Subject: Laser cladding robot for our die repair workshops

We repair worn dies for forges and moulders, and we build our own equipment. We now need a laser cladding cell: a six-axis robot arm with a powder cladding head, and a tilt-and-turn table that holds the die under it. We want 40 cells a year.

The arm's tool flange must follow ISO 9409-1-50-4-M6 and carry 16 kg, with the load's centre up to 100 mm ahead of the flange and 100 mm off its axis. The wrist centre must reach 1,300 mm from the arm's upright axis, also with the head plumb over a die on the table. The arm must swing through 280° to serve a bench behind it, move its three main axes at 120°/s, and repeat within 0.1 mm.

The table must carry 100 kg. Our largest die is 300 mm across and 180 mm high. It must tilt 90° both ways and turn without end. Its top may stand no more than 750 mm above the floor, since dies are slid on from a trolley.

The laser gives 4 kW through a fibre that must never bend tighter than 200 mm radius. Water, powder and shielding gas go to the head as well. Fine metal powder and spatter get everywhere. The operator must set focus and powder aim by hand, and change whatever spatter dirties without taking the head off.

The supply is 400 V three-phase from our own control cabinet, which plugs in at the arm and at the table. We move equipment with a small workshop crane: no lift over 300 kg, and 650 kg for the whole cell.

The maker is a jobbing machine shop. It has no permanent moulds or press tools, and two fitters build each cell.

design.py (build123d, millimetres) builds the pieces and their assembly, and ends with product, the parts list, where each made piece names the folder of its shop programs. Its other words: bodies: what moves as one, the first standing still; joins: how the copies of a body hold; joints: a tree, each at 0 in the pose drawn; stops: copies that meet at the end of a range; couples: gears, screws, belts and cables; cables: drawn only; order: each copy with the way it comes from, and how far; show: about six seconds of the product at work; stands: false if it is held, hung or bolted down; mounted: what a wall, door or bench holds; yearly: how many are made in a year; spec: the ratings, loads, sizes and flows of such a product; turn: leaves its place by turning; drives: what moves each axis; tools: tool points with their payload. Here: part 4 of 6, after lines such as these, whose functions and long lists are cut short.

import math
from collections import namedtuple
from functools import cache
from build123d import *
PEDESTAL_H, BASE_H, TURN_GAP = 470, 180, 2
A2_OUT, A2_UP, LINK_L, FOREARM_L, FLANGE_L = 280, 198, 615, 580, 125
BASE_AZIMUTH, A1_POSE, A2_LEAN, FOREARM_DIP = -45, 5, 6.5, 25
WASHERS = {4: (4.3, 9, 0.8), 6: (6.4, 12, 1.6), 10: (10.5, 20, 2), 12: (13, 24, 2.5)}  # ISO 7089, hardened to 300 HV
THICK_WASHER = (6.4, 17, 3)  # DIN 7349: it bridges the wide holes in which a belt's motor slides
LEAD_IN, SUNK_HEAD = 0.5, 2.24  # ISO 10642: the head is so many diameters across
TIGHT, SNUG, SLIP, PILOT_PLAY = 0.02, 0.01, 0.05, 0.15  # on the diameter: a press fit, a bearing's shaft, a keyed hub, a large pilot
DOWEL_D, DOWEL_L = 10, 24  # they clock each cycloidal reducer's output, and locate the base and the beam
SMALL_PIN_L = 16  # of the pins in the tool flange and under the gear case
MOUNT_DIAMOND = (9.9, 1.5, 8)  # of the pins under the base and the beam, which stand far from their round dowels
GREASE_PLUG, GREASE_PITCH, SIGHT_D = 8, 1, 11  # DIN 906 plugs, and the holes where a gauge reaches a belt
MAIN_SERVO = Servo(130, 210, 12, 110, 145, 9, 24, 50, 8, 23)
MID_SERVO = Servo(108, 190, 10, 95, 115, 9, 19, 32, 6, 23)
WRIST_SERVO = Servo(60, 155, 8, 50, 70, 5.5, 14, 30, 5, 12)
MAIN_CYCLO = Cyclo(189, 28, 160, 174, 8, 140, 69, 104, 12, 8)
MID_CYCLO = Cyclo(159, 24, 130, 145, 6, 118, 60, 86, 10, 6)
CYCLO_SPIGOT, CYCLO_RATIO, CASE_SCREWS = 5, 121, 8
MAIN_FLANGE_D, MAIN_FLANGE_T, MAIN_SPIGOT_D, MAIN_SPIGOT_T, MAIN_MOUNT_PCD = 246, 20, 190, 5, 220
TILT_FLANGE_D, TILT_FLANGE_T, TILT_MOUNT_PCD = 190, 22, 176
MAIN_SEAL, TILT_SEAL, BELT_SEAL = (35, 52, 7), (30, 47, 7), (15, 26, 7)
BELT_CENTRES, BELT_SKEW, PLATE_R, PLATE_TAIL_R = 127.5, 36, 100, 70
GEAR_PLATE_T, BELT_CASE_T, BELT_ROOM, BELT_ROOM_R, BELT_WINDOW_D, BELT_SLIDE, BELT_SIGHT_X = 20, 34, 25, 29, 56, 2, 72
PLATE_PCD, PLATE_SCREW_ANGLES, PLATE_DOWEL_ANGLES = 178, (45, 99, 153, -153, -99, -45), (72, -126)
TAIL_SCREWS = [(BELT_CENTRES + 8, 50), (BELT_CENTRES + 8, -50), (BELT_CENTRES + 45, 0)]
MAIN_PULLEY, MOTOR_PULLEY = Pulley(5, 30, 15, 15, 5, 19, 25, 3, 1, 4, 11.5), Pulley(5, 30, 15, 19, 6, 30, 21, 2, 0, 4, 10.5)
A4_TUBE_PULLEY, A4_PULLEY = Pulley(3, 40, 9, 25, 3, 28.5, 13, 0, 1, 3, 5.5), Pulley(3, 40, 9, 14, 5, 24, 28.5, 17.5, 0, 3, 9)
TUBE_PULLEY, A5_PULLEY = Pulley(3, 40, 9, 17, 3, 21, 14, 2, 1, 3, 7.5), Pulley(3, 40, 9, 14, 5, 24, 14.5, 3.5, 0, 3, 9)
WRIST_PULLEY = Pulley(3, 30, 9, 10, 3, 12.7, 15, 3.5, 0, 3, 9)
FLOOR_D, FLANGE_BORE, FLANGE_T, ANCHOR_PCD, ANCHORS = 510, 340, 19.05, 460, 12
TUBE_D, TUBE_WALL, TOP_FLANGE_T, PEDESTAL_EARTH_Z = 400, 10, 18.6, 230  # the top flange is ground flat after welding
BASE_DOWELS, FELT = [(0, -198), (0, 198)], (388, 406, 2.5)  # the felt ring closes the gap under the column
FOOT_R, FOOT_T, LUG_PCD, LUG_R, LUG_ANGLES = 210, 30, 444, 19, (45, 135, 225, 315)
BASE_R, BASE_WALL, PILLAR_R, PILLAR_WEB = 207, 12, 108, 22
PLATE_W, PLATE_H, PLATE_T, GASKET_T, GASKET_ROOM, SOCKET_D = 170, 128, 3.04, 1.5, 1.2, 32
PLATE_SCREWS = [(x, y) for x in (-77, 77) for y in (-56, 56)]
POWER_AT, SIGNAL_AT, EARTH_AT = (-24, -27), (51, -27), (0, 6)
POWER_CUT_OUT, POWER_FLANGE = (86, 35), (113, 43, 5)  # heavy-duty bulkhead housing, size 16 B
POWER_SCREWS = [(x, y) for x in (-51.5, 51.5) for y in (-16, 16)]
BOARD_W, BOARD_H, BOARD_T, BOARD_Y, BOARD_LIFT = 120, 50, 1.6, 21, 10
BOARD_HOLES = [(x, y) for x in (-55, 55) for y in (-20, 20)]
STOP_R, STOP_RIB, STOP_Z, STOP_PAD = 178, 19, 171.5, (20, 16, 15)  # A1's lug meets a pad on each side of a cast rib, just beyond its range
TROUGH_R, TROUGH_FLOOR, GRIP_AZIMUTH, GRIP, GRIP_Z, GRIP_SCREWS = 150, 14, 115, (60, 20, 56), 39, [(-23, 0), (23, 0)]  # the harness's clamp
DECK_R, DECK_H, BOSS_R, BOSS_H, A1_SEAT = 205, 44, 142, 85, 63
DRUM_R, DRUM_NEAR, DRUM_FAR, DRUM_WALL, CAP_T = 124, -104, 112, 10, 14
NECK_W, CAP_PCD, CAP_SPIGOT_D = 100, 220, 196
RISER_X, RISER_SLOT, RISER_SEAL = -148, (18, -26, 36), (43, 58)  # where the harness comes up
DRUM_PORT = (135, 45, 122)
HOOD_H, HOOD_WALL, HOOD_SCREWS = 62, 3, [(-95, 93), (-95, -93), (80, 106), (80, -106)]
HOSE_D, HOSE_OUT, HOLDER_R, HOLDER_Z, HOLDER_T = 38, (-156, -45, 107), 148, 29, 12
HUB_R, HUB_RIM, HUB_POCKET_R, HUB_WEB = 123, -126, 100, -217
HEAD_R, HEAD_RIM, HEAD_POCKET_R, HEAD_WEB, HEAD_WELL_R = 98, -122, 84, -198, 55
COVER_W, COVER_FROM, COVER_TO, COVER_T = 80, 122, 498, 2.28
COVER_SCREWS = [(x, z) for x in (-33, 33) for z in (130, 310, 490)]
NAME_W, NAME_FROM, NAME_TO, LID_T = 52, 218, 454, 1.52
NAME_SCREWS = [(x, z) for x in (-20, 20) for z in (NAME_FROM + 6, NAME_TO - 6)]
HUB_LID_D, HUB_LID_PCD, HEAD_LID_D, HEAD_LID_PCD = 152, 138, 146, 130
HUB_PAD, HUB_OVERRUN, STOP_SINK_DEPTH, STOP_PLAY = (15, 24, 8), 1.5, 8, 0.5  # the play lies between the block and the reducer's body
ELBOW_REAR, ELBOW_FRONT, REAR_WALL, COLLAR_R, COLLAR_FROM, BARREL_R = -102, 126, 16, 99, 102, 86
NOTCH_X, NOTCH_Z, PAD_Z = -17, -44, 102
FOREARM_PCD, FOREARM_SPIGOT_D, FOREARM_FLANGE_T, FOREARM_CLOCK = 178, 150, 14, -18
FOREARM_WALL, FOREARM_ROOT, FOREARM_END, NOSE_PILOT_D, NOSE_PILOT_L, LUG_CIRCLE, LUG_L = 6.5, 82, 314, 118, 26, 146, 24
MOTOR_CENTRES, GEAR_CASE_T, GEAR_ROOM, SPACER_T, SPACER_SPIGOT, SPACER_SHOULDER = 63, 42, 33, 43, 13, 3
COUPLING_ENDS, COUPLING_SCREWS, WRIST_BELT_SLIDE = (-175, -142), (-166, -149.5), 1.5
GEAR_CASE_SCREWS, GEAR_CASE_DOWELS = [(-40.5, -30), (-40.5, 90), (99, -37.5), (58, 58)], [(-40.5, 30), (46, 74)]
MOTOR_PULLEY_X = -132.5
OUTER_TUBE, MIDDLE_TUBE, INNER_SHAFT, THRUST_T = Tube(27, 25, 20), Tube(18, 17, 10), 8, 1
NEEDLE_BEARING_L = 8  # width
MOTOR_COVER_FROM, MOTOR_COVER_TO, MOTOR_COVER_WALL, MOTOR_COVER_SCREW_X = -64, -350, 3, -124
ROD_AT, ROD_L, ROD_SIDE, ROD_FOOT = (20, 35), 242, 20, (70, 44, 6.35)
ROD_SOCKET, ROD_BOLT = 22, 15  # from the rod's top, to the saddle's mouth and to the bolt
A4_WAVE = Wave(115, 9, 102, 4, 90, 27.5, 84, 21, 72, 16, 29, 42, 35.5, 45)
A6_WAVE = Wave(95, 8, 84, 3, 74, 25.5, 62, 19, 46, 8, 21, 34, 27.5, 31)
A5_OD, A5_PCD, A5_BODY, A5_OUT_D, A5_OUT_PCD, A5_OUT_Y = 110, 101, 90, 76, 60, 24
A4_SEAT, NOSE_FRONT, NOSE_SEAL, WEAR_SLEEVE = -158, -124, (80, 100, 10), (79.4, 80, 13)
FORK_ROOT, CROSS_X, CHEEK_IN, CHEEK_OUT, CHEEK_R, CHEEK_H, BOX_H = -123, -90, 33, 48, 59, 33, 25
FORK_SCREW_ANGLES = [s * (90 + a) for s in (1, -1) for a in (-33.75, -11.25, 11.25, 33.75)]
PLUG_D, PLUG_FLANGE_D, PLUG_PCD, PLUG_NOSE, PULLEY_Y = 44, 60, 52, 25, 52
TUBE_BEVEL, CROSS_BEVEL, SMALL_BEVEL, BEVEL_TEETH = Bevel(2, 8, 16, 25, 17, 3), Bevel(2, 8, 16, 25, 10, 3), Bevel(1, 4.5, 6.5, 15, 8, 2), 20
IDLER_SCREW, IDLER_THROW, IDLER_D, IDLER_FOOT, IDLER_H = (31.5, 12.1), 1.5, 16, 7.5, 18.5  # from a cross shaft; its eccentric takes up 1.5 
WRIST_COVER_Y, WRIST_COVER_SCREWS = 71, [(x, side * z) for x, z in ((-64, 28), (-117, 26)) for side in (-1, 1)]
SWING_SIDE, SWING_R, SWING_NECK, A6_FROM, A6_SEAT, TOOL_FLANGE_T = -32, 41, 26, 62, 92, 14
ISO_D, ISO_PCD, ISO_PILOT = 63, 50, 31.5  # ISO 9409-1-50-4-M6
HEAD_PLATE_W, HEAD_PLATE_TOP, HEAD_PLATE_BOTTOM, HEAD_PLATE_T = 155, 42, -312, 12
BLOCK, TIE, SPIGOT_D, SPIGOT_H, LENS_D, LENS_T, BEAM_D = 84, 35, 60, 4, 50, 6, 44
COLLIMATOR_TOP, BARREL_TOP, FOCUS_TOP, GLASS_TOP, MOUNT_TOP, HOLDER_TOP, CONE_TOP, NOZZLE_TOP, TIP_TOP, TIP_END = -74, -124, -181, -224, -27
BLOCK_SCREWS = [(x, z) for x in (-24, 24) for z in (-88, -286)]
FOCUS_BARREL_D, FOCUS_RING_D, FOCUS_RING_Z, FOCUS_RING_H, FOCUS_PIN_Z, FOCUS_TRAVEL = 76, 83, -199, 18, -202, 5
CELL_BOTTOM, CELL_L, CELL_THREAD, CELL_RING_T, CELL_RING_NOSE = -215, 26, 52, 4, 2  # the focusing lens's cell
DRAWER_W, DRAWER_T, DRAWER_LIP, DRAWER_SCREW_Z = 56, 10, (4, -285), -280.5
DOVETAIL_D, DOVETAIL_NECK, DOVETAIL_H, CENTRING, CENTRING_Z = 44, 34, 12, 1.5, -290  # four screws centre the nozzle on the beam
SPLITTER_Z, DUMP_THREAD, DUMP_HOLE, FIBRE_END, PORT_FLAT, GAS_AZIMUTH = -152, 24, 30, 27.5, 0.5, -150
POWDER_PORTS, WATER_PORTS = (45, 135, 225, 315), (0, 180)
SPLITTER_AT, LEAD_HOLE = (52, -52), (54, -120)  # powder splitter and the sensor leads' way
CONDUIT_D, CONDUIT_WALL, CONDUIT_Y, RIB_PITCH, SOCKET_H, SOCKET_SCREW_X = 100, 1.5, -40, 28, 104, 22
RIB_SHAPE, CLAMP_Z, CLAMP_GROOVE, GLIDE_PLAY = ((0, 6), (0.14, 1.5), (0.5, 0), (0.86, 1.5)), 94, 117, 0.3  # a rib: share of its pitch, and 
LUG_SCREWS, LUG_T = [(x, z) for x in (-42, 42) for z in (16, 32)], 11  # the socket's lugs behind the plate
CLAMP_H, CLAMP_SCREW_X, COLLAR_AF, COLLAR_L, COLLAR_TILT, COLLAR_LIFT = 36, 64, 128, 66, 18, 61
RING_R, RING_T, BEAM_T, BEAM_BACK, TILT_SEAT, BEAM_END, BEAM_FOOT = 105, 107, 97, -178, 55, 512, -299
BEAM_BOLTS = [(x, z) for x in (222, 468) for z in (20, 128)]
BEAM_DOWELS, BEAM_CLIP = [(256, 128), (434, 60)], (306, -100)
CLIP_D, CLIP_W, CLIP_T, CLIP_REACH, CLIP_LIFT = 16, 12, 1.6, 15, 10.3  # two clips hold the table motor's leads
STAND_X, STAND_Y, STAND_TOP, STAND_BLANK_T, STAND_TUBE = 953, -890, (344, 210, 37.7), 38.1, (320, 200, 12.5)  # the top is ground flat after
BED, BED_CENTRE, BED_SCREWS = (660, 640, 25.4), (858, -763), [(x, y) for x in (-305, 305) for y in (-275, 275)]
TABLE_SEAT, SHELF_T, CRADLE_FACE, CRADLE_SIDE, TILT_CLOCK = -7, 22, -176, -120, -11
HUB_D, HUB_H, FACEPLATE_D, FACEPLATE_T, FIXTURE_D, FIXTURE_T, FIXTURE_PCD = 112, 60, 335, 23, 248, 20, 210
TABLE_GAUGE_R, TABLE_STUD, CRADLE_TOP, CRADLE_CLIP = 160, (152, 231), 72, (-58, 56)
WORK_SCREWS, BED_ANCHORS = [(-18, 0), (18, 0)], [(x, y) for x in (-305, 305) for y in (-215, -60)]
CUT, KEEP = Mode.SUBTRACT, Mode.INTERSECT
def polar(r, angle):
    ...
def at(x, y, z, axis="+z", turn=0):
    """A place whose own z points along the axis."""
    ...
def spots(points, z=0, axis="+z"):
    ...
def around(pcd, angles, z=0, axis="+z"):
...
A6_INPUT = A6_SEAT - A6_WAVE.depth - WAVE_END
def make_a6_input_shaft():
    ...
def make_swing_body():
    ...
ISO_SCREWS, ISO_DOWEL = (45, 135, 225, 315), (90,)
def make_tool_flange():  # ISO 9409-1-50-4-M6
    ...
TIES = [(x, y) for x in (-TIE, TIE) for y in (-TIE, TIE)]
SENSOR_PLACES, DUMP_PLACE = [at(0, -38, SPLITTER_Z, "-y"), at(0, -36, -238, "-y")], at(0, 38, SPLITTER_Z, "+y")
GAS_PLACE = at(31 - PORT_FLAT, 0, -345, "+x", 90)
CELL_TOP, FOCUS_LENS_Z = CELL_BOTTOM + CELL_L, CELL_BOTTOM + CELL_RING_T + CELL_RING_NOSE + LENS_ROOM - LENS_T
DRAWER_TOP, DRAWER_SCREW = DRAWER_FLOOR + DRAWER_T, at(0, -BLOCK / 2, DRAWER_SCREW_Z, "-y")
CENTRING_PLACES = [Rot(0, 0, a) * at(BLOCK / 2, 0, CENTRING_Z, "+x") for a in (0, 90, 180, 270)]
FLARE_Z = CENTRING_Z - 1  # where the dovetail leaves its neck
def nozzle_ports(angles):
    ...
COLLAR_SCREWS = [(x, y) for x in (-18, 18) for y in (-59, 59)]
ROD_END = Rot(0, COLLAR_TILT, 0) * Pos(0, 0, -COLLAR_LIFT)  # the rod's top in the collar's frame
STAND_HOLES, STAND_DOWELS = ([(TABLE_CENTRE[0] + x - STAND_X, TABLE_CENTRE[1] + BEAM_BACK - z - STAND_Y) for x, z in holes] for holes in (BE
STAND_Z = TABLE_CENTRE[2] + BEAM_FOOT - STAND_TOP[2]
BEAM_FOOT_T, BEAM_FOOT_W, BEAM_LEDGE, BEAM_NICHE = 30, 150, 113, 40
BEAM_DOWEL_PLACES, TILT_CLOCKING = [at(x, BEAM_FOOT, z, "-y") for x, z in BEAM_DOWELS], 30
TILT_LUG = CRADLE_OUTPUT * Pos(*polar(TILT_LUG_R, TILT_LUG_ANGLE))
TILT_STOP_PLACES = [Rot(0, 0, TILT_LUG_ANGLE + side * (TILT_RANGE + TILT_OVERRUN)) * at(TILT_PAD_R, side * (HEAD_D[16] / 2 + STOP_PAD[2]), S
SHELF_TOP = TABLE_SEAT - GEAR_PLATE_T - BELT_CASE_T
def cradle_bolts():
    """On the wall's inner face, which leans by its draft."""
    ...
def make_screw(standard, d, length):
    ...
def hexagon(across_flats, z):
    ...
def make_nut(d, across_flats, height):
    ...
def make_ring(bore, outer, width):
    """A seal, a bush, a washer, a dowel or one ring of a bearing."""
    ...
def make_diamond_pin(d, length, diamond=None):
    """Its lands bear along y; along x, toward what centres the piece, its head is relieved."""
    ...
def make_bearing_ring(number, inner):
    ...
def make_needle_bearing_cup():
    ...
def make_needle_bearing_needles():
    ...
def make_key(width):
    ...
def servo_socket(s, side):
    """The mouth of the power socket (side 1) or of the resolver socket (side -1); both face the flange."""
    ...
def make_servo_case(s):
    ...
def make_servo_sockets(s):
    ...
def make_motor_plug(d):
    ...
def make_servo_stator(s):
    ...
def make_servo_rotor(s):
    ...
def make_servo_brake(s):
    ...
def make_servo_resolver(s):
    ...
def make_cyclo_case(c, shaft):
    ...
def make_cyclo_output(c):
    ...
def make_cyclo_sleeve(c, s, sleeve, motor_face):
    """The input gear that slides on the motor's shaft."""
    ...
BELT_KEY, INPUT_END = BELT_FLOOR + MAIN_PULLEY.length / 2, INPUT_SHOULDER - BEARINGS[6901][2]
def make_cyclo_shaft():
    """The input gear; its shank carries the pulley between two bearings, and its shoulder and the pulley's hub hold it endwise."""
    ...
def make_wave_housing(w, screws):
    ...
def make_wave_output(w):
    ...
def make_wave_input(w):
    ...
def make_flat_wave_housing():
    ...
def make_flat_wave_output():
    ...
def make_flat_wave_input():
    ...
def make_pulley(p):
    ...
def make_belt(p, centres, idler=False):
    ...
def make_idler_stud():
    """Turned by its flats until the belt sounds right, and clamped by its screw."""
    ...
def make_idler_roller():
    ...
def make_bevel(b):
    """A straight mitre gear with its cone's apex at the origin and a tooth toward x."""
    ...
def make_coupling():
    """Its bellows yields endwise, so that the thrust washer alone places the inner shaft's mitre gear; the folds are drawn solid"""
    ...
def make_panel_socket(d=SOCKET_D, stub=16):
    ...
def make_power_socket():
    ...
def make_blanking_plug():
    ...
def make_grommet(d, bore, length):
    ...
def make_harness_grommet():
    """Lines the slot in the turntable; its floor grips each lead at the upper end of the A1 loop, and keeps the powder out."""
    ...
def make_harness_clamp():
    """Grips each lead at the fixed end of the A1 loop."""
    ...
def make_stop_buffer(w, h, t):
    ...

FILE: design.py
FIBRE_ADJUSTERS = [Rot(0, 0, a) * Pos(15.5, 0, 12.5) * Rot(0, 55, 0) for a in (0, 180)]


@cache
def make_fibre_socket():
    with BuildPart() as socket:
        turned([(7, -12), (10, -12, 1), (10, 0), (21, 0), (21, 6), (12, 19), (12, 46), (10, 46), (10, 56, LEAD_IN), (3.5, 56), (3.5, 20), (7, 20)])
        drilled([p * Pos(0, 0, 2) for p in FIBRE_ADJUSTERS], 7, 2)
        drilled(FIBRE_ADJUSTERS, 4, 5)
    return socket.part


@cache
def make_fibre_nut():
    with BuildPart() as nut:
        extrude(shape([polar(19, a) for a in range(0, 360, 60)], Plane.XY.offset(46)), 14)
        barrel(26, 60, 64)
        barrel(7, 46, 64, mode=CUT)
        barrel(20, 46, 58, mode=CUT)
    return nut.part


@cache
def make_lens(crown):
    r = LENS_D / 2
    with BuildPart() as lens:
        barrel(LENS_D, 0, LENS_T)
        if crown:
            with BuildSketch(Plane.XZ):
                with BuildLine():
                    TangentArc((0, LENS_T + crown), (r - 4, LENS_T), tangent=(1, 0))
                    Polyline((r - 4, LENS_T), (0, LENS_T), (0, LENS_T + crown))
                make_face()
            revolve(axis=Axis.Z)
    return lens.part


@cache
def make_retaining_ring():
    with BuildPart() as band:
        turned([(BEAM_D / 2, 0), (CELL_THREAD / 2, 0, 0.3), (CELL_THREAD / 2, CELL_RING_T, 0.3), (LENS_D / 2 - 0.2, CELL_RING_T), (LENS_D / 2 - 0.2, CELL_RING_T + CELL_RING_NOSE), (BEAM_D / 2, CELL_RING_T + CELL_RING_NOSE)])
        slab(-CELL_THREAD / 2, CELL_THREAD / 2, -0.75, 0.75, 0, 1, mode=CUT)  # for the key
    return band.part


@cache
def make_o_ring(bore, cord):
    with BuildPart() as seal:
        Torus((bore + cord) / 2, cord / 2)
    return seal.part


SPLITTER_L = BARREL_TOP - FOCUS_TOP - 3 - SPIGOT_H - 0.1


@cache
def make_beam_splitter():
    """The melt pool's light goes forward to the photodiode; what it mirrors of the laser goes back into the dump."""
    level = SPLITTER_Z - FOCUS_TOP - SPIGOT_H
    with BuildPart() as cell:
        with Locations(Pos(0, 0, level) * Rot(-45, 0, 0)):
            Box(60, 70, 3)
        barrel(46, 0, SPLITTER_L, mode=KEEP)
        turned([(22, 0), (25.95, 0), (25.95, SPLITTER_L), (22, SPLITTER_L)])
        barrel(8.2, 15, 30, at(0, 0, level, "-y"), CUT)
        barrel(DUMP_THREAD, 16, 30, at(0, 0, level, "+y"), CUT)
    return cell.part


@cache
def make_beam_dump():
    r, neck, fins = DUMP_THREAD / 2, DUMP_HOLE / 2 - 1, BLOCK / 2 + HEAD_PLATE_T + 2 - DUMP_PLACE.position.Y
    with BuildPart() as dump:
        turned([(r - 1.5, -10), (r, -10, LEAD_IN), (r, 0), (neck, 0), (neck, fins + 22), (0, fins + 22), (0, fins + 18), (r - 1.5, 0)])
        for z in range(0, 25, 5):
            barrel(48, fins + z, fins + z + 2)
        turned([(0, 0), (r - 1.5, 0), (0, fins + 18)], mode=CUT)
    return dump.part


@cache
def make_photodiode():
    with BuildPart() as sensor:
        extrude(hexagon(12, 0), 5)
        barrel(8, -14, 9)
    return sensor.part


ELBOW_FITTING_MOUTH = (18.5, 0, 12)


@cache
def make_push_in_elbow():
    reach, _, high = ELBOW_FITTING_MOUTH
    with BuildPart() as fitting:
        extrude(hexagon(8, 0), 4)
        turned([(0, -4), (2.5, -4), (2.5, 4), (4.5, 4), (4.5, high + 4, 2), (0, high + 4)])
        barrel(10.5, 0, reach, at(0, 0, high, "+x"))
        barrel(2.5, -4, high, mode=CUT)
        barrel(4, -1.5, reach, at(0, 0, high, "+x"), CUT)
    return fitting.part


@cache
def make_powder_splitter():
    with BuildPart() as splitter:
        extrude(shape(oblong(-13, 13, -9, 9, 3)), 14)
        barrel(5, -8, 0)
    return splitter.part


# The conduit leaves the collar both ways: back over the motors, and forward down into the head's socket.
ROD = ELBOW * Pos(*ROD_AT, PAD_Z + ROD_FOOT[2])
COLLAR = ROD * Pos(0, 0, ROD_L) * ROD_END.inverse()
SOCKET_PLACE = HEAD * Pos(0, CONDUIT_Y, HEAD_PLATE_TOP)
CONDUIT_BEHIND, CONDUIT_TAIL = [(-404, 105, 118), (-276, 85, 239), (-142, 55, 338)], [(-520, 120, -12), (-650, 133, -190)]  # on the elbow
ARCH_LEADS = (190, 215)  # the arch's tangents, out of the collar and up from the clamp: one wide bend, for the fibre's sake


def point(frame, *xyz):
    return (frame * Pos(*xyz)).position


def way(frame, *xyz):
    return point(frame, *xyz) - frame.position


@cache
def conduit_paths():
    """Behind the collar, through it, and over to the head."""
    ahead = way(COLLAR, 1, 0, 0)
    behind = [point(ELBOW, *p) for p in CONDUIT_BEHIND] + [point(COLLAR, -RIB_PITCH, 0, 0)]
    arch = [point(COLLAR, RIB_PITCH + x, 0, 0) for x in (0, ARCH_LEADS[0])] + [point(SOCKET_PLACE, 0, 0, CLAMP_GROOVE + RIB_PITCH + z) for z in (ARCH_LEADS[1], 0)]
    return [Edge.make_spline(behind, [(behind[1] - behind[0]).normalized(), ahead]), Edge.make_line(behind[-1], arch[0]), Edge.make_bezier(*arch)]


@cache
def make_conduit():
    """Ribbed tube, from its rear end behind the elbow to its last groove above the head's clamp."""
    def hoop(path, share, r):
        centre, along = path @ share, path % share
        return Wire.make_circle(r, Plane(centre, Vector(0, 1, 0).cross(along), along))

    def ribbed(path, r):
        ribs = round(path.length / RIB_PITCH)
        return [hoop(path, (k + share) / ribs, r - depth) for k in range(ribs) for share, depth in RIB_SHAPE]

    paths = [p.moved(COLLAR.inverse()) for p in conduit_paths()]
    outside, inside = ([h for p in paths for h in ribbed(p, r)] for r in (CONDUIT_D / 2, CONDUIT_D / 2 - CONDUIT_WALL))
    walls = [face for hoops in (outside, inside) for face in Solid.make_loft(hoops, ruled=True).faces() if not face.is_planar]
    with BuildPart() as conduit:
        add(Solid(Shell(walls + [Face(outside[end], [inside[end]]) for end in (0, -1)])))
    return conduit.part


@cache
def make_conduit_end():
    """The same tube's last ribs, which the clamp holds and which move with the head; the groove between bends"""
    wave = [(depth, CLAMP_GROOVE + (k + share) * RIB_PITCH) for k in (-1, 0) for share, depth in RIB_SHAPE][:-1]
    outside, inside = ([(r - depth, z) for depth, z in wave] for r in (CONDUIT_D / 2, CONDUIT_D / 2 - CONDUIT_WALL))
    with BuildPart() as end:
        turned(outside + inside[::-1])
    return end.part


# ================================================================ Where things sit
PORT = BASE * PORT_PLACE * Pos(0, 0, GASKET_ROOM)

BOARD, HARNESS_CLAMP = PORT * at(0, BOARD_Y, -BOARD_LIFT, "-z"), BASE * GRIP_PLACE
MAIN_DRIVES, BELT_DRIVES, TILT_DRIVE = [COLUMN * A1_PLACE, COLUMN * A2_PLACE], [ELBOW * A3_PLACE, TABLE * TURN_PLACE], BEAM * TILT_PLACE
MAIN_MOTOR_FACE, BELT_MOTOR_FACE = -MAIN_FLANGE_T - MAIN_SPIGOT_T, -GEAR_PLATE_T - BELT_CASE_T
MAIN_MOTORS = [MAIN_DRIVES[0] * Pos(0, 0, MAIN_MOTOR_FACE), MAIN_DRIVES[1] * Pos(0, 0, MAIN_MOTOR_FACE) * Rot(0, 0, 180)]
MAIN_INPUTS = [m * Pos(0, 0, -MAIN_MOTOR_FACE) for m in MAIN_MOTORS]
MID_MOTORS = [d * at(BELT_CENTRES, 0, BELT_MOTOR_FACE, "+z", BELT_SKEW - 90) for d in BELT_DRIVES] + [TILT_DRIVE * Pos(0, 0, -TILT_FLANGE_T)]  # A3, turn, tilt
MAIN_OUTPUTS = [BASE * at(0, 0, BASE_H + TURN_GAP + A1_SEAT, "-z", -A1_POSE), LINK * HUB_OUTPUT * Pos(0, 0, -MAIN_CYCLO.out_z)]
BELT_OUTPUTS, TILT_OUTPUT = [LINK * HEAD_OUTPUT * Pos(0, 0, -MID_CYCLO.out_z), TABLE * Pos(0, 0, TABLE_SEAT)], TABLE * at(0, BEAM_BACK - TILT_SEAT, 0, "+y", TILT_CLOCKING)
OUTPUTS = [*[(MAIN_CYCLO, o) for o in MAIN_OUTPUTS], *[(MID_CYCLO, o) for o in (*BELT_OUTPUTS, TILT_OUTPUT)]]
GEARS, FOREARM = ELBOW * GEAR_PLACE, ELBOW * FOREARM_PLACE
NOSE = CENTRE * at(0, 0, 0, "+x", FOREARM_CLOCK)
HALF_BEVEL, ROTOR_TURNS = 180 / BEVEL_TEETH, [0, 0, A4_POSE]
WRIST_MOTOR_FACES = [GEARS * Pos(x, y, -GEAR_CASE_T - lift) for (x, y), lift in zip(WRIST_MOTOR_SPOTS, (0, 0, SPACER_T))]
WRIST_MOTORS = [f * Rot(0, 0, turn) for f, turn in zip(WRIST_MOTOR_FACES, (-90, 180, 180))]
LARGE_MOTORS = [*[(MAIN_SERVO, m) for m in MAIN_MOTORS], *[(MID_SERVO, m) for m in MID_MOTORS]]
OUTER, MIDDLE, INNER = (ELBOW * at(0, 0, 0, "+x", turn) for turn in (0, A4_POSE, A4_POSE))
NEEDLE_SEATS = [MIDDLE * Pos(0, 0, z) for z in (MIDDLE_ENDS[0] + NEEDLE_DEPTH - NEEDLE_BEARING_L, MIDDLE_ENDS[1] - NEEDLE_DEPTH)]
PLUGS = [FORK * p for p in PLUG_PLACES]
CROSS_SHAFTS = [PLUGS[0] * Rot(0, 0, HALF_BEVEL), PLUGS[1] * Rot(0, 0, HALF_BEVEL), SWING * SIDES[1] * Rot(0, 0, HALF_BEVEL)]
IDLERS = [p * Pos(*IDLER_SCREW, CHEEK_OUT) for p in PLUGS[:2]]
ROLLERS = [p * Pos(IDLER_THROW, 0, IDLER_FOOT) for p in IDLERS]
A5_SIDE, A6_AXIS, TOOL = FORK * SIDES[0], SWING * ALONG_ARM, HEAD * at(0, 0, 0, "-y")
SET_PULLEYS = [(A4_PULLEY, "A4 rotor", ELBOW * at(MOTOR_PULLEY_X, MOTOR_CENTRES, 0, "+x")), (A4_TUBE_PULLEY, "A4 shaft", OUTER * Pos(0, 0, A4_PULLEY_X)),
               (A5_PULLEY, "A5 rotor", ELBOW * at(MOTOR_PULLEY_X, 0, MOTOR_CENTRES, "+x")), (TUBE_PULLEY, "A5 tube", MIDDLE * Pos(0, 0, A5_PULLEY_X)),
               *[(WRIST_PULLEY, body, s * Pos(0, 0, PULLEY_Y)) for body, s in zip(("A5 cross", "A6 cross", "A6 idler", "A5 input"), (*CROSS_SHAFTS, A5_SIDE))]]
MAIN_PULLEYS = [*[(MAIN_PULLEY, f"{name} input", d * Pos(0, 0, BELT_FLOOR)) for name, d in zip(("A3", "turn"), BELT_DRIVES)],
                *[(MOTOR_PULLEY, f"{name} rotor", m * Pos(0, 0, BELT_CASE_T - BELT_ROOM + 1)) for name, m in zip(("A3", "turn"), MID_MOTORS)]]
OPTICS = HEAD * Pos(0, -HEAD_PLATE_T - BLOCK / 2, 0)
CLAMP = SOCKET_PLACE * Pos(0, 0, CLAMP_Z)
CLAMP_SEATS = [CLAMP * at(x, y, CLAMP_H / 2, axis) for y, axis in ((-16, "-y"), (16, "+y")) for x in (-CLAMP_SCREW_X, CLAMP_SCREW_X)]
LENS_RINGS = [OPTICS * Pos(0, 0, z) for z in (BARREL_TOP + SPIGOT_H + 0.8, FOCUS_LENS_Z - 0.8, DRAWER_TOP - 0.8)]
NOZZLE_HOLDER, FIBRE_SOCKET = OPTICS * Rot(0, 0, GAS_AZIMUTH), OPTICS * Pos(0, 0, COLLIMATOR_TOP)
FITTINGS = [OPTICS * p for p in nozzle_ports(POWDER_PORTS + WATER_PORTS)] + [NOZZLE_HOLDER * GAS_PLACE]
STAND, BED_PLACE = Pos(STAND_X, STAND_Y, STAND_Z), Pos(*BED_CENTRE, 0)
MOUNTS = [(BASE * Pos(0, 0, -DOWEL_L / 2), *BASE_DOWELS), (STAND * Pos(0, 0, STAND_TOP[2] - DOWEL_L / 2), *STAND_DOWELS)]  # a round dowel and a diamond pin each
STOP_BLOCKS = [drive * Pos(0, 0, stop.cyclo.flange) for drive, stop in zip((MAIN_DRIVES[1], BELT_DRIVES[0]), HUB_STOPS)]
HUB_PADS = [block * pad for block, stop in zip(STOP_BLOCKS, HUB_STOPS) for pad in stop_pads(stop)]
FACEPLATE = TABLE * Pos(0, 0, TABLE_SEAT + MID_CYCLO.out_z + HUB_H)
FIXTURE = FACEPLATE * Pos(0, 0, FACEPLATE_T)
CLIPS = [TABLE * at(*CRADLE_CLIP, SHELF_TOP - SHELF_T, "-z"), BEAM * at(*BEAM_CLIP, 0, "-z")]
SIGHTS = [*[d * BELT_SIGHT for d in BELT_DRIVES], *[GEARS * p for p in GEAR_SIGHTS]]


def on(frame, places):
    return [frame * p for p in places]


def sets(bodies, frames, places):
    return [(body, on(frame, places)) for body, frame in zip(bodies, frames)]


def case_rings(bodies, drives, cyclo, stopped):
    """The bolt rings of the reducers' cases; on the stopped drive the stop block's screws take two of the places."""
    places = ring(cyclo.pcd, CASE_SCREWS, cyclo.flange)
    return [(body, on(drive, places[1:-1] if drive is stopped else places)) for body, drive in zip(bodies, drives)]


COLUMNS, BELTED = ["column"] * 2, ["elbow", "cradle"]
WRIST_MOTOR_SCREWS = ring(WRIST_SERVO.pcd, 4, -WRIST_SERVO.flange - WASHERS[4][2], "-z")
GREASE_PORTS = [*[(body, d * p) for body, d, r in zip((*COLUMNS, *BELTED, "ground"), (*MAIN_DRIVES, *BELT_DRIVES, TILT_DRIVE), (*[MAIN_FLANGE_D / 2] * 2, *[PLATE_R] * 2, TILT_FLANGE_D / 2)) for p in grease_ports(r)],
                ("fork", FORK * FORK_GREASE), ("swing", SWING * SWING_GREASE)]
# Cap screws are class 12.9, and all screws go in with thread locker; those through printed covers are only nipped up.
SCREWS = {  # name: standard, thread, length, and for each set its body and places
    "Anchor bolt": ("ISO4017", 16, FLANGE_T, [("ground", on(BASE * Pos(0, 0, -PEDESTAL_H), ring(ANCHOR_PCD, ANCHORS, FLANGE_T, start=22)))]),
    "Base bolt": ("ISO4762", 16, 65, [("ground", on(BASE, ring(LUG_PCD, 4, FOOT_T - 2)))]),
    "Port screw": ("ISO4762", 5, 12, [("ground", on(PORT, spots(PLATE_SCREWS, PLATE_T)))]),
    "Power socket screw": ("ISO4762", 4, 8, [("ground", on(PORT * Pos(*POWER_AT), spots(POWER_SCREWS, PLATE_T + POWER_FLANGE[2])))]),
    "Harness clamp screw": ("ISO4762", 6, 65, [("ground", on(HARNESS_CLAMP, spots(GRIP_SCREWS, GRIP[2])))]),
    "Pedestal earth bolt": ("ISO4017", 8, 10, [("ground", [Pos(0, 0, FLANGE_T) * PEDESTAL_EARTH])]),
    "Grease plug": ("DIN906", GREASE_PLUG, 8, [(body, [p * Pos(0, 0, -0.5)]) for body, p in GREASE_PORTS]),
    "Stand-off screw": ("ISO4762", 3, 8, [("ground", on(PORT * Pos(0, BOARD_Y, 0), spots(BOARD_HOLES, PLATE_T)))]),
    "Board screw": ("ISO4762", 3, 6, [("ground", on(BOARD, spots(BOARD_HOLES, BOARD_T)))]),
    "Main case screw": ("ISO4762", 8, 40, case_rings(COLUMNS, MAIN_DRIVES, MAIN_CYCLO, MAIN_DRIVES[1])),
    "Main motor screw": ("ISO4762", 8, 25, sets(COLUMNS, MAIN_MOTORS, ring(MAIN_SERVO.pcd, 4, -MAIN_SERVO.flange, "-z"))),
    "A1 flange screw": ("ISO4762", 10, 35, [("column", on(MAIN_DRIVES[0], ring(MAIN_MOUNT_PCD, 8, -MAIN_FLANGE_T, "-z")))]),
    "A2 flange screw": ("ISO4762", 10, 25, [("column", on(MAIN_DRIVES[1], ring(MAIN_MOUNT_PCD, 8, -10)))]),
    "A1 output screw": ("ISO4762", 12, 40, [("ground", on(MAIN_OUTPUTS[0], ring(MAIN_CYCLO.out_pcd, MAIN_CYCLO.out_n, MAIN_CYCLO.out_z + PILLAR_WEB)))]),
    "A2 output screw": ("ISO4762", 12, 30, [("link", on(LINK, hub_bolts(HUB_WEB + HUB_SINK_DEPTH - WASHERS[12][2])))]),
    "A3 output screw": ("ISO4762", 10, 40, [("link", on(LINK, head_bolts(HEAD_WEB - WASHERS[10][2])))]),
    "Stop lug": ("ISO4762", 16, 30, [("column", [COLUMN * at(STOP_R, 0, 0, "-z")]), ("cradle", [TABLE * TILT_LUG])]),
    **{f"{axis} stop screw": ("ISO4762", stop.cyclo.screw, stop.screw_l, [(body, on(block, stop_screws(stop, stop.height - STOP_SINK_DEPTH)))])
       for axis, body, block, stop in zip(("A2", "A3"), ("column", "elbow"), STOP_BLOCKS, HUB_STOPS)},
    "Cap screw": ("ISO4762", 6, 16, [("column", on(COLUMN * CAP_PLACE, ring(CAP_PCD, 4, CAP_T - 6)))]),
    "Hood screw": ("ISO4762", 5, 16, [("column", on(COLUMN, spots(HOOD_SCREWS, BOSS_H + 8)))]),
    "Mark screw": ("ISO7380", 4, 12, [("column", [COLUMN * MARK_PLACE * Pos(0, 0, 4)])]),
    "Lid screw": ("ISO7380", 4, 8, [("link", on(LINK * HUB_LID_PLACE, ring(HUB_LID_PCD, 4, LID_T))), ("link", on(LINK * HEAD_FACE, ring(HEAD_LID_PCD, 3, LID_T, start=90)))]),
    "Link cover screw": ("ISO7380", 4, 10, [("link", on(LINK * LINK_OUTSIDE, spots(COVER_SCREWS, COVER_T)))]),
    "Nameplate screw": ("TAPPING", 2.9, 6.5, [("link", on(LINK * LINK_OUTSIDE, spots(NAME_SCREWS, COVER_T + LID_T)))]),
    "Mid case screw": ("ISO4762", 6, 35, case_rings(BELTED + ["ground"], BELT_DRIVES + [TILT_DRIVE], MID_CYCLO, BELT_DRIVES[0])),
    "Mid motor screw": ("ISO4762", 6, 25, sets(BELTED, MID_MOTORS, ring(MID_SERVO.pcd, 4, -MID_SERVO.flange - THICK_WASHER[2], "-z"))),
    "Tilt motor screw": ("ISO4762", 8, 25, [("ground", on(MID_MOTORS[2], ring(MID_SERVO.pcd, 4, -MID_SERVO.flange, "-z")))]),
    "Tail screw": ("ISO4762", 6, 25, sets(BELTED, BELT_DRIVES, spots(TAIL_SCREWS, -7))),
    "Plate screw": ("ISO4762", 8, 60, sets(BELTED, BELT_DRIVES, around(PLATE_PCD, PLATE_SCREW_ANGLES, -9))),
    "Forearm screw": ("ISO4762", 8, 30, [("elbow", on(FOREARM, ring(FOREARM_PCD, 8, FOREARM_FLANGE_T)))]),
    "Holder screw": ("ISO4762", 5, 25, [("elbow", on(FOREARM, around(FOREARM_PCD, HOLDER_ANGLES, FOREARM_FLANGE_T + HOLDER_T)))]),
    "Nose screw": ("ISO4762", 6, 25, [("elbow", on(NOSE, ring(LUG_CIRCLE, 4, NOSE_FRONT - 6, start=0)))]),
    "Gear case screw": ("ISO4762", 5, 50, [("elbow", on(GEARS, spots(GEAR_CASE_SCREWS, -GEAR_CASE_T, "-z")))]),
    "Wrist motor screw": ("ISO4762", 4, 16, sets(["elbow"] * 2, WRIST_MOTORS, WRIST_MOTOR_SCREWS)),
    "A6 motor screw": ("ISO4762", 4, 60, [("elbow", on(WRIST_MOTORS[2], WRIST_MOTOR_SCREWS))]),
    "Motor cover screw": ("ISO7380", 4, 8, [("elbow", [ELBOW * p * Pos(0, 0, MOTOR_COVER_WALL) for p in taps]) for taps in (COVER_TAPS[:2], COVER_TAPS[2:])]),
    "A4 case screw": ("ISO4762", 4, 16, [("elbow", on(NOSE, ring(A4_WAVE.pcd, 12, A4_SEAT, "-z")))]),
    "Input hub screw": ("ISO4762", 3, 16, [("A4 shaft", on(OUTER, ring(A4_WAVE.end_pcd, 6, A4_INPUT_X - INPUT_HUB_T, "-z")))]),
    "Fork screw": ("ISO4762", 4, 20, [("fork", on(FORK * ALONG_ARM, around(A4_WAVE.out_pcd, FORK_SCREW_ANGLES, FORK_ROOT)))]),
    "Plug screw": ("ISO4762", 3, 10, sets(["fork"] * 3, PLUGS, ring(PLUG_PCD, 4, PULLEY_Y))),
    "A5 case screw": ("ISO4762", 4, 10, [("fork", on(A5_SIDE, ring(A5_PCD, 8, PULLEY_Y, start=0)))]),
    "Swing screw": ("ISO4762", 4, 50, [("swing", on(SWING * SIDES[1], around(A5_OUT_PCD, A5_SCREW_ANGLES, -SWING_SIDE - 12)))]),
    "Hub set screw": ("ISO4026", 4, 6, [("A6 rotor", [INNER * on_hub(d / 2 + 6, z) for d, z in zip((WRIST_SERVO.shaft, INNER_SHAFT), COUPLING_SCREWS)]),
                                        *[(body, [place * on_hub(p.bore / 2 + 6, p.tap)]) for p, body, place in MAIN_PULLEYS]]),
    "Pulley set screw": ("ISO4026", 3, 4, [(body, [place * on_hub(p.bore / 2 + 4, p.tap)]) for p, body, place in SET_PULLEYS]),
    "Idler screw": ("ISO7380", 3, 25, [("fork", [p * Pos(0, 0, IDLER_H)]) for p in IDLERS]),
    "Wrist cover screw": ("ISO4762", 3, 20, sets(["fork"] * 2, on(FORK, SIDES), spots(WRIST_COVER_SCREWS, CHEEK_OUT + 14))),
    "A6 case screw": ("ISO4762", 3, 16, [("swing", on(A6_AXIS, ring(A6_WAVE.pcd, 8, A6_SEAT + A6_WAVE.flange)))]),
    "A6 input screw": ("ISO4762", 3, 8, [("A6 input", on(A6_AXIS, ring(A6_WAVE.end_pcd, 6, A6_INPUT - 4, "-z")))]),
    "Tool flange screw": ("ISO4762", 4, 16, [("head", on(TOOL, ring(A6_WAVE.out_pcd, 8, -5)))]),
    "Head plate screw": ("ISO4762", 6, 16, [("head", on(TOOL, around(ISO_PCD, ISO_SCREWS, HEAD_PLATE_T - 6)))]),
    "Block screw": ("ISO4762", 5, 20, [("head", on(TOOL, spots(BLOCK_SCREWS, 0, "-z")))]),
    "Tie rod": ("ROD", 5, 220, [("head", on(OPTICS, spots(TIES, COLLIMATOR_TOP + 8)))]),
    "Focus screw": ("ISO4762", 4, 6, [("focus", [OPTICS * at((FOCUS_BARREL_D - SLIP) / 2 + 6, 0, FOCUS_RING_Z, "+x")])]),
    "Drawer screw": ("ISO4762", 4, 10, [("head", [OPTICS * DRAWER_SCREW * Pos(0, 0, DRAWER_LIP[0])])]),
    "Centring screw": ("ISO4027", 6, 20, [("head", [OPTICS * p * Pos(0, 0, DOVETAIL_NECK / 2 + CENTRING_Z - FLARE_Z + 20.75 - BLOCK / 2)]) for p in CENTRING_PLACES]),
    "Lug screw": ("ISO4762", 5, 20, [("head", on(TOOL, spots(LUG_SCREWS, -LUG_T, "-z")))]),
    "Socket screw": ("ISO4762", 5, 25, [("head", [HEAD * Pos(x, -HEAD_PLATE_T / 2, HEAD_PLATE_TOP + 14) for x in (-SOCKET_SCREW_X, SOCKET_SCREW_X)])]),
    "Clamp bolt": ("ISO4762", 6, 45, [("head", [p * Pos(0, 0, 1.6) for p in CLAMP_SEATS[:2]])]),
    "Collar bolt": ("ISO4762", 5, 30, [("elbow", on(COLLAR, spots(COLLAR_SCREWS, 12)))]),
    "Rod bolt": ("ISO4762", 5, 40, [("elbow", [ROD * at(0, 16, ROD_L - ROD_BOLT, "+y")])]),
    "Foot screw": ("ISO4762", 6, 16, [("elbow", on(ROD, spots(ROD_SCREWS)))]),
    "Levelling screw": ("ISO4017", 16, 70, [("ground", on(BED_PLACE, spots(BED_SCREWS, 70)))]),
    "Beam bolt": ("ISO4017", 16, 50, [("ground", [BEAM * at(x, BEAM_FOOT + BEAM_FOOT_T, z, "+y") for x, z in BEAM_BOLTS])]),
    "Tilt flange screw": ("ISO4762", 6, 35, [("ground", on(TILT_DRIVE, ring(TILT_MOUNT_PCD, 8, -TILT_FLANGE_T, "-z")))]),
    "Cradle screw": ("ISO10642", 10, 35, [("cradle", on(TABLE, cradle_bolts()))]),
    "Table screw": ("ISO4762", 10, 90, [("table", on(FACEPLATE, ring(MID_CYCLO.out_pcd, MID_CYCLO.out_n, FACEPLATE_T - 11)))]),
    "Fixture screw": ("ISO10642", 8, 35, [("table", on(FIXTURE, ring(FIXTURE_PCD, 4, FIXTURE_T)))]),
    "Work screw": ("ISO10642", 6, 35, [("table", on(FIXTURE, spots(WORK_SCREWS, -4, "-z")))]),
    "Table stud": ("ISO4762", 8, 12, [("table", [FACEPLATE * at(*polar(*TABLE_STUD), 0, "-z")])]),
    "Clip screw": ("ISO4762", 5, 10, [(body, [p * Pos(0, 0, CLIP_T)]) for body, p in zip(("cradle", "ground"), CLIPS)]),
    "Bed anchor": ("ISO4017", 16, BED[2], [("ground", on(BED_PLACE, spots(BED_ANCHORS, BED[2])))]),
    "Earth bolt": ("ISO4017", 6, 20, [("ground", [PORT * at(*EARTH_AT, 0, "-z")])]),
    "Box screw": ("ISO4762", 5, 16, [("cradle", on(TABLE * BOX_PLACE, spots(BOX_SCREWS, 8))), ("ground", on(STAND * STAND_BOX_PLACE, spots(STAND_BOX_SCREWS, 8)))]),
}


def screws(name):
    standard, d, length, groups = SCREWS[name]
    return [place * make_screw(standard, d, length) for _, places in groups for place in places]


WASHERED = {"A2 output": WASHERS[12], "A3 output": WASHERS[10], "Mid motor": THICK_WASHER, "Wrist motor": WASHERS[4], "A6 motor": WASHERS[4]}


def washers(name):
    size, groups = WASHERED[name], SCREWS[f"{name} screw"][3]
    return [place * Pos(0, 0, -size[2]) * make_ring(*size) for _, places in groups for place in places]


def key_at(shaft, d, z):
    return shaft * Pos(d / 2, 0, z)


BEARING_SEATS = {  # number: for each its place, the body and piece of its inner ring, and those of its outer ring
    6902: [(d * Pos(0, 0, -GEAR_PLATE_T), f"{name} input", f"Belt reducer input-{k}", body, f"Reducer plate-{k}") for k, (d, name, body) in enumerate(zip(BELT_DRIVES, ("A3", "turn"), BELTED), 1)],
    6901: [(d * Pos(0, 0, INPUT_END), f"{name} input", f"Belt reducer input-{k}", body, f"Belt case-{k}") for k, (d, name, body) in enumerate(zip(BELT_DRIVES, ("A3", "turn"), BELTED), 1)],
    6805: [(OUTER * Pos(0, 0, ELBOW_REAR), "A4 shaft", "Outer tube-1", "elbow", "Elbow housing-1"), (PLUGS[2] * Pos(0, 0, PLUG_NOSE), "fork", "Bearing plug-3", "swing", "Swing body-1")],
    6903: [(MIDDLE * Pos(0, 0, MIDDLE_ENDS[0]), "A5 tube", "Middle tube-1", "elbow", "Motor spacer-1")],
    6803: [(FORK * at(DISC_FRONT - 5, 0, 0, "+x"), "A5 tube", "Middle tube-1", "fork", "Bearing disc-1")],
    6800: [(plug * Pos(0, 0, z), body, shaft, "fork", f"Bearing plug-{k}") for k, (plug, body, shaft) in enumerate(zip(PLUGS, ("A5 cross", "A6 cross", "A6 idler"), ("A5 cross shaft-1", "A6 cross shaft-1", "A6 cross shaft-2")), 1)
           for z in (PLUG_NOSE, PULLEY_Y - 5)],
}


def rings(number, inner):
    return [row[0] * make_bearing_ring(number, inner) for row in BEARING_SEATS[number]]


if __name__ == "__main__":
    assembly = Compound(children=[
        BASE * Pos(0, 0, -PEDESTAL_H) * make_floor_flange(),  # Floor flange-1
        Pos(0, 0, FLANGE_T) * make_pedestal_tube(),  # Pedestal tube-1
        BASE * Pos(0, 0, -TOP_FLANGE_T) * make_top_flange(),  # Top flange-1
        BASE * make_base(),  # Base-1
        *[mount * Pos(*dowel) * make_ring(0, DOWEL_D, DOWEL_L) for mount, dowel, _ in MOUNTS],  # Mount dowel
        *[mount * Plane((*pin, -1), Vector(dowel) - pin, (0, 0, 1)).location * make_diamond_pin(DOWEL_D, DOWEL_L, MOUNT_DIAMOND) for mount, dowel, pin in MOUNTS],  # Mount pin
        *[p * make_stop_buffer(*STOP_PAD) for p in on(BASE, STOP_PLACES) + on(BEAM, TILT_STOP_PLACES)],  # Stop buffer
        BASE * Pos(0, 0, BASE_H) * make_ring(*FELT),  # Felt ring-1
        HARNESS_CLAMP * make_harness_clamp(),  # Harness clamp-1
        BASE * PORT_PLACE * make_port_gasket(),  # Port gasket-1
        PORT * make_connector_plate(),  # Connector plate-1
        PORT * Pos(*POWER_AT, PLATE_T) * make_power_socket(),  # Power socket-1
        PORT * Pos(*SIGNAL_AT, PLATE_T) * make_panel_socket(),  # Signal socket-1
        PORT * at(*SIGNAL_AT, -5, "+z", 30) * make_nut(SOCKET_D, 36, 5),  # Socket nut-1
        *[p * make_nut(3, 5.5, BOARD_LIFT) for p in on(BOARD, spots(BOARD_HOLES, -BOARD_LIFT))],  # Stand-off
        BOARD * make_feedback_board(),  # Feedback board-1

        COLUMN * make_column(),  # Column-1
        COLUMN * CAP_PLACE * make_drum_cap(),  # Drum cap-1
        COLUMN * Pos(RISER_X, 0, BOSS_H) * make_harness_grommet(),  # Harness grommet-1
        COLUMN * at(*DRUM_PORT, "-x") * make_grommet(25, 21, 12),  # Drum grommet-1
        TOOL * Pos(*LEAD_HOLE, HEAD_PLATE_T) * make_grommet(10, 7.4, HEAD_PLATE_T),  # Lead grommet-1
        COLUMN * Pos(0, 0, BOSS_H) * make_near_hood(),  # Near hood-1
        COLUMN * Pos(0, 0, BOSS_H) * make_far_hood(),  # Far hood-1
        COLUMN * MARK_PLACE * make_zero_mark(),  # Zero mark-1
        *[d * make_main_flange() for d in MAIN_DRIVES],  # Main flange
        *[d * Pos(0, 0, -CYCLO_SPIGOT - 7) * make_ring(*MAIN_SEAL) for d in MAIN_DRIVES],  # Main seal
        *[d * make_cyclo_case(MAIN_CYCLO, MAIN_SEAL[0]) for d in MAIN_DRIVES],  # Main reducer case
        *[d * make_cyclo_output(MAIN_CYCLO) for d in MAIN_OUTPUTS],  # Main reducer output
        *[d * make_cyclo_sleeve(MAIN_CYCLO, MAIN_SERVO, MAIN_SEAL[0], MAIN_MOTOR_FACE) for d in MAIN_INPUTS],  # Main reducer input
        *[m * make_servo_case(MAIN_SERVO) for m in MAIN_MOTORS],  # Main servo case
        *[m * make_servo_stator(MAIN_SERVO) for m in MAIN_MOTORS],  # Main servo stator
        *[m * make_servo_rotor(MAIN_SERVO) for m in MAIN_MOTORS],  # Main servo rotor
        *[m * make_servo_brake(MAIN_SERVO) for m in MAIN_MOTORS],  # Main servo brake
        *[m * make_servo_resolver(MAIN_SERVO) for m in MAIN_MOTORS],  # Main servo resolver
        *[m * make_servo_sockets(MAIN_SERVO) for m in MAIN_MOTORS],  # Main servo sockets
        LINK * make_link(),  # Link-1
        STOP_BLOCKS[0] * make_a2_stop_block(),  # A2 stop block-1
        STOP_BLOCKS[1] * make_a3_stop_block(),  # A3 stop block-1
        *[p * make_stop_buffer(*HUB_PAD) for p in HUB_PADS],  # Hub buffer
        LINK * LINK_OUTSIDE * make_link_cover(),  # Link cover-1
        LINK * LINK_OUTSIDE * Pos(0, 0, COVER_T) * make_nameplate(),  # Nameplate-1
        LINK * HUB_LID_PLACE * make_hub_lid(),  # Hub lid-1
        LINK * HEAD_FACE * make_elbow_lid(),  # Elbow lid-1
        *[d * make_reducer_plate() for d in BELT_DRIVES],  # Reducer plate
        *[d * make_belt_case() for d in BELT_DRIVES],  # Belt case
        *[p * make_ring(0, 6, 60) for d in BELT_DRIVES for p in on(d, around(PLATE_PCD, PLATE_DOWEL_ANGLES, -64))],  # Plate dowel
        *[d * Pos(0, 0, -CYCLO_SPIGOT - 7) * make_ring(*BELT_SEAL) for d in BELT_DRIVES],  # Belt seal
        *[d * make_cyclo_case(MID_CYCLO, BELT_SEAL[0]) for d in BELT_DRIVES],  # Belt reducer case
        *[d * make_cyclo_output(MID_CYCLO) for d in BELT_OUTPUTS],  # Belt reducer output
        *[d * make_cyclo_shaft() for d in BELT_DRIVES],  # Belt reducer input
        *[key_at(d, 15, BELT_KEY) * make_key(5) for d in BELT_DRIVES],  # Key 5
        *[place * make_pulley(p) for p, _, place in MAIN_PULLEYS[:2]],  # Input pulley
        *[place * make_pulley(p) for p, _, place in MAIN_PULLEYS[2:]],  # Motor pulley
        *[d * Pos(0, 0, BELT_FLOOR) * make_belt(MAIN_PULLEY, BELT_CENTRES) for d in BELT_DRIVES],  # Main belt
        *[m * make_servo_case(MID_SERVO) for m in MID_MOTORS],  # Mid servo case
        *[m * make_servo_stator(MID_SERVO) for m in MID_MOTORS],  # Mid servo stator
        *[m * make_servo_rotor(MID_SERVO) for m in MID_MOTORS],  # Mid servo rotor
        *[m * make_servo_brake(MID_SERVO) for m in MID_MOTORS],  # Mid servo brake
        *[m * make_servo_resolver(MID_SERVO) for m in MID_MOTORS],  # Mid servo resolver
        *[m * make_servo_sockets(MID_SERVO) for m in MID_MOTORS],  # Mid servo sockets
        ELBOW * make_elbow_housing(),  # Elbow housing-1
        FOREARM * make_forearm(),  # Forearm-1
        FOREARM * Pos(0, 0, FOREARM_FLANGE_T) * make_hose_holder(),  # Hose holder-1
        GEARS * make_gear_case(),  # Gear case-1
        GEARS * Pos(*GEAR_CASE_DOWELS[0], -SMALL_PIN_L / 2) * make_ring(0, 5, SMALL_PIN_L),  # Gear case dowel-1
        GEARS * Plane((*GEAR_CASE_DOWELS[1], SMALL_PIN_L / 2), Vector(GEAR_CASE_DOWELS[0]) - GEAR_CASE_DOWELS[1], (0, 0, -1)).location * make_diamond_pin(5, SMALL_PIN_L),  # Gear case pin-1
        GEARS * Pos(0, 0, -GEAR_CASE_T) * make_motor_spacer(),  # Motor spacer-1
        ELBOW * make_motor_cover(),  # Motor cover-1
        *[m * make_servo_case(WRIST_SERVO) for m in WRIST_MOTORS],  # Wrist servo case
        *[m * make_servo_stator(WRIST_SERVO) for m in WRIST_MOTORS],  # Wrist servo stator
        *[f * Rot(0, 0, turn) * make_servo_rotor(WRIST_SERVO) for f, turn in zip(WRIST_MOTOR_FACES, ROTOR_TURNS)],  # Wrist servo rotor
        *[m * make_servo_brake(WRIST_SERVO) for m in WRIST_MOTORS],  # Wrist servo brake
        *[m * make_servo_resolver(WRIST_SERVO) for m in WRIST_MOTORS],  # Wrist servo resolver
        *[m * make_servo_sockets(WRIST_SERVO) for m in WRIST_MOTORS],  # Wrist servo sockets
        *[m * servo_socket(s, 1) * make_motor_plug(s.plug) for s, m in LARGE_MOTORS],  # Large power plug
        *[m * servo_socket(s, -1) * make_motor_plug(s.plug) for s, m in LARGE_MOTORS],  # Large resolver plug
        *[m * servo_socket(WRIST_SERVO, 1) * make_motor_plug(WRIST_SERVO.plug) for m in WRIST_MOTORS],  # Small power plug
        *[m * servo_socket(WRIST_SERVO, -1) * make_motor_plug(WRIST_SERVO.plug) for m in WRIST_MOTORS],  # Small resolver plug
        *[p * make_blanking_plug() for p in SIGHTS],  # Blanking plug
        SET_PULLEYS[0][2] * make_pulley(A4_PULLEY),  # A4 pulley-1
        SET_PULLEYS[1][2] * make_pulley(A4_TUBE_PULLEY),  # A4 tube pulley-1
        ELBOW * at(A4_PULLEY_X, 0, 0, "+x") * make_belt(A4_TUBE_PULLEY, MOTOR_CENTRES),  # A4 belt-1
        SET_PULLEYS[2][2] * make_pulley(A5_PULLEY),  # A5 pulley-1
        SET_PULLEYS[3][2] * make_pulley(TUBE_PULLEY),  # Tube pulley-1
        ELBOW * at(A5_PULLEY_X, 0, 0, "+x", 90) * make_belt(TUBE_PULLEY, MOTOR_CENTRES),  # A5 belt-1
        INNER * make_coupling(),  # Coupling-1
        OUTER * make_outer_tube(),  # Outer tube-1
        MIDDLE * make_middle_tube(),  # Middle tube-1
        INNER * make_inner_shaft(),  # Inner shaft-1
        *[p * make_needle_bearing_cup() for p in NEEDLE_SEATS],  # Needle bearing cup
        *[p * make_needle_bearing_needles() for p in NEEDLE_SEATS],  # Needle bearing needles
        MIDDLE * Pos(0, 0, MIDDLE_ENDS[1]) * make_ring(INNER_SHAFT + 2 * SLIP, 16, THRUST_T),  # Thrust washer-1
        MIDDLE * Pos(0, 0, sum(MIDDLE_ENDS) / 2) * make_ring(INNER_SHAFT + 2 * SLIP, MIDDLE_TUBE.bore - SLIP, 10),  # Steady bush-1
        OUTER * Pos(0, 0, A4_INPUT_X) * make_input_hub(),  # Input hub-1
        NOSE * make_nose(),  # Nose-1
        NOSE * Pos(0, 0, NOSE_FRONT - NOSE_SEAL[2]) * make_ring(*NOSE_SEAL),  # Nose seal-1
        NOSE * Pos(0, 0, A4_SEAT) * make_wave_housing(A4_WAVE, 12),  # A4 reducer case-1
        FORK * at(A4_SEAT, 0, 0, "+x") * make_wave_output(A4_WAVE),  # A4 reducer output-1
        OUTER * Pos(0, 0, FOREARM_L + A4_SEAT) * make_wave_input(A4_WAVE),  # A4 reducer input-1
        FORK * ALONG_ARM * make_bearing_disc(),  # Bearing disc-1
        FORK * make_fork(),  # Fork-1
        FORK * at(FORK_ROOT - WEAR_SLEEVE[2], 0, 0, "+x") * make_ring(WEAR_SLEEVE[0] - 2 * TIGHT, *WEAR_SLEEVE[1:]),  # Wear sleeve-1
        *[FORK * side * make_wrist_cover() for side in SIDES],  # Wrist cover
        *[p * make_bearing_plug() for p in PLUGS],  # Bearing plug
        CROSS_SHAFTS[0] * make_a5_cross_shaft(),  # A5 cross shaft-1
        *[s * make_a6_cross_shaft() for s in CROSS_SHAFTS[1:]],  # A6 cross shaft
        MIDDLE * at(0, 0, FOREARM_L + CROSS_X, "-z") * make_bevel(TUBE_BEVEL),  # Tube bevel-1
        CROSS_SHAFTS[0] * make_bevel(CROSS_BEVEL),  # Cross bevel-1
        *[s * make_bevel(SMALL_BEVEL) for s in (INNER * at(0, 0, FOREARM_L + CROSS_X, "-z"), *CROSS_SHAFTS[1:], A6_AXIS)],  # Small bevel
        *[place * make_pulley(p) for p, _, place in SET_PULLEYS[4:]],  # Wrist pulley
        *[p * Pos(0, 0, PULLEY_Y) * make_belt(WRIST_PULLEY, -CROSS_X, idler=True) for p in PLUGS[:2]],  # Wrist belt
        *[p * make_idler_stud() for p in IDLERS],  # Idler stud
        *[p * make_idler_roller() for p in ROLLERS],  # Idler roller
        *[key_at(OUTER, OUTER_TUBE.seat, z) * make_key(3) for z in OUTER_KEYS],  # Key 3
        *[key_at(MIDDLE, MIDDLE_TUBE.seat, z) * make_key(3) for z in MIDDLE_KEYS],  # Key 3
        *[key_at(s, 10, PULLEY_KEY) * make_key(3) for s in (*CROSS_SHAFTS, A5_SIDE)],  # Key 3
        key_at(CROSS_SHAFTS[0], 10, CROSS_KEY) * make_key(3),  # Key 3
        *[key_at(INNER, INNER_SHAFT, z) * make_key(2) for z in INNER_KEYS],  # Key 2
        *[key_at(s, 8, SMALL_KEY) * make_key(2) for s in (*CROSS_SHAFTS[1:], A6_AXIS)],  # Key 2
        A5_SIDE * make_flat_wave_housing(),  # A5 reducer case-1
        SWING * SIDES[0] * make_flat_wave_output(),  # A5 reducer output-1
        A5_SIDE * make_flat_wave_input(),  # A5 reducer input-1
        SWING * make_swing_body(),  # Swing body-1
        A6_AXIS * make_a6_input_shaft(),  # A6 input shaft-1
        A6_AXIS * Pos(0, 0, A6_SEAT) * make_wave_housing(A6_WAVE, 8),  # A6 reducer case-1
        TOOL * Pos(0, 0, A6_SEAT - FLANGE_L) * make_wave_output(A6_WAVE),  # A6 reducer output-1
        A6_AXIS * Pos(0, 0, A6_SEAT) * make_wave_input(A6_WAVE),  # A6 reducer input-1
        TOOL * make_tool_flange(),  # Tool flange-1
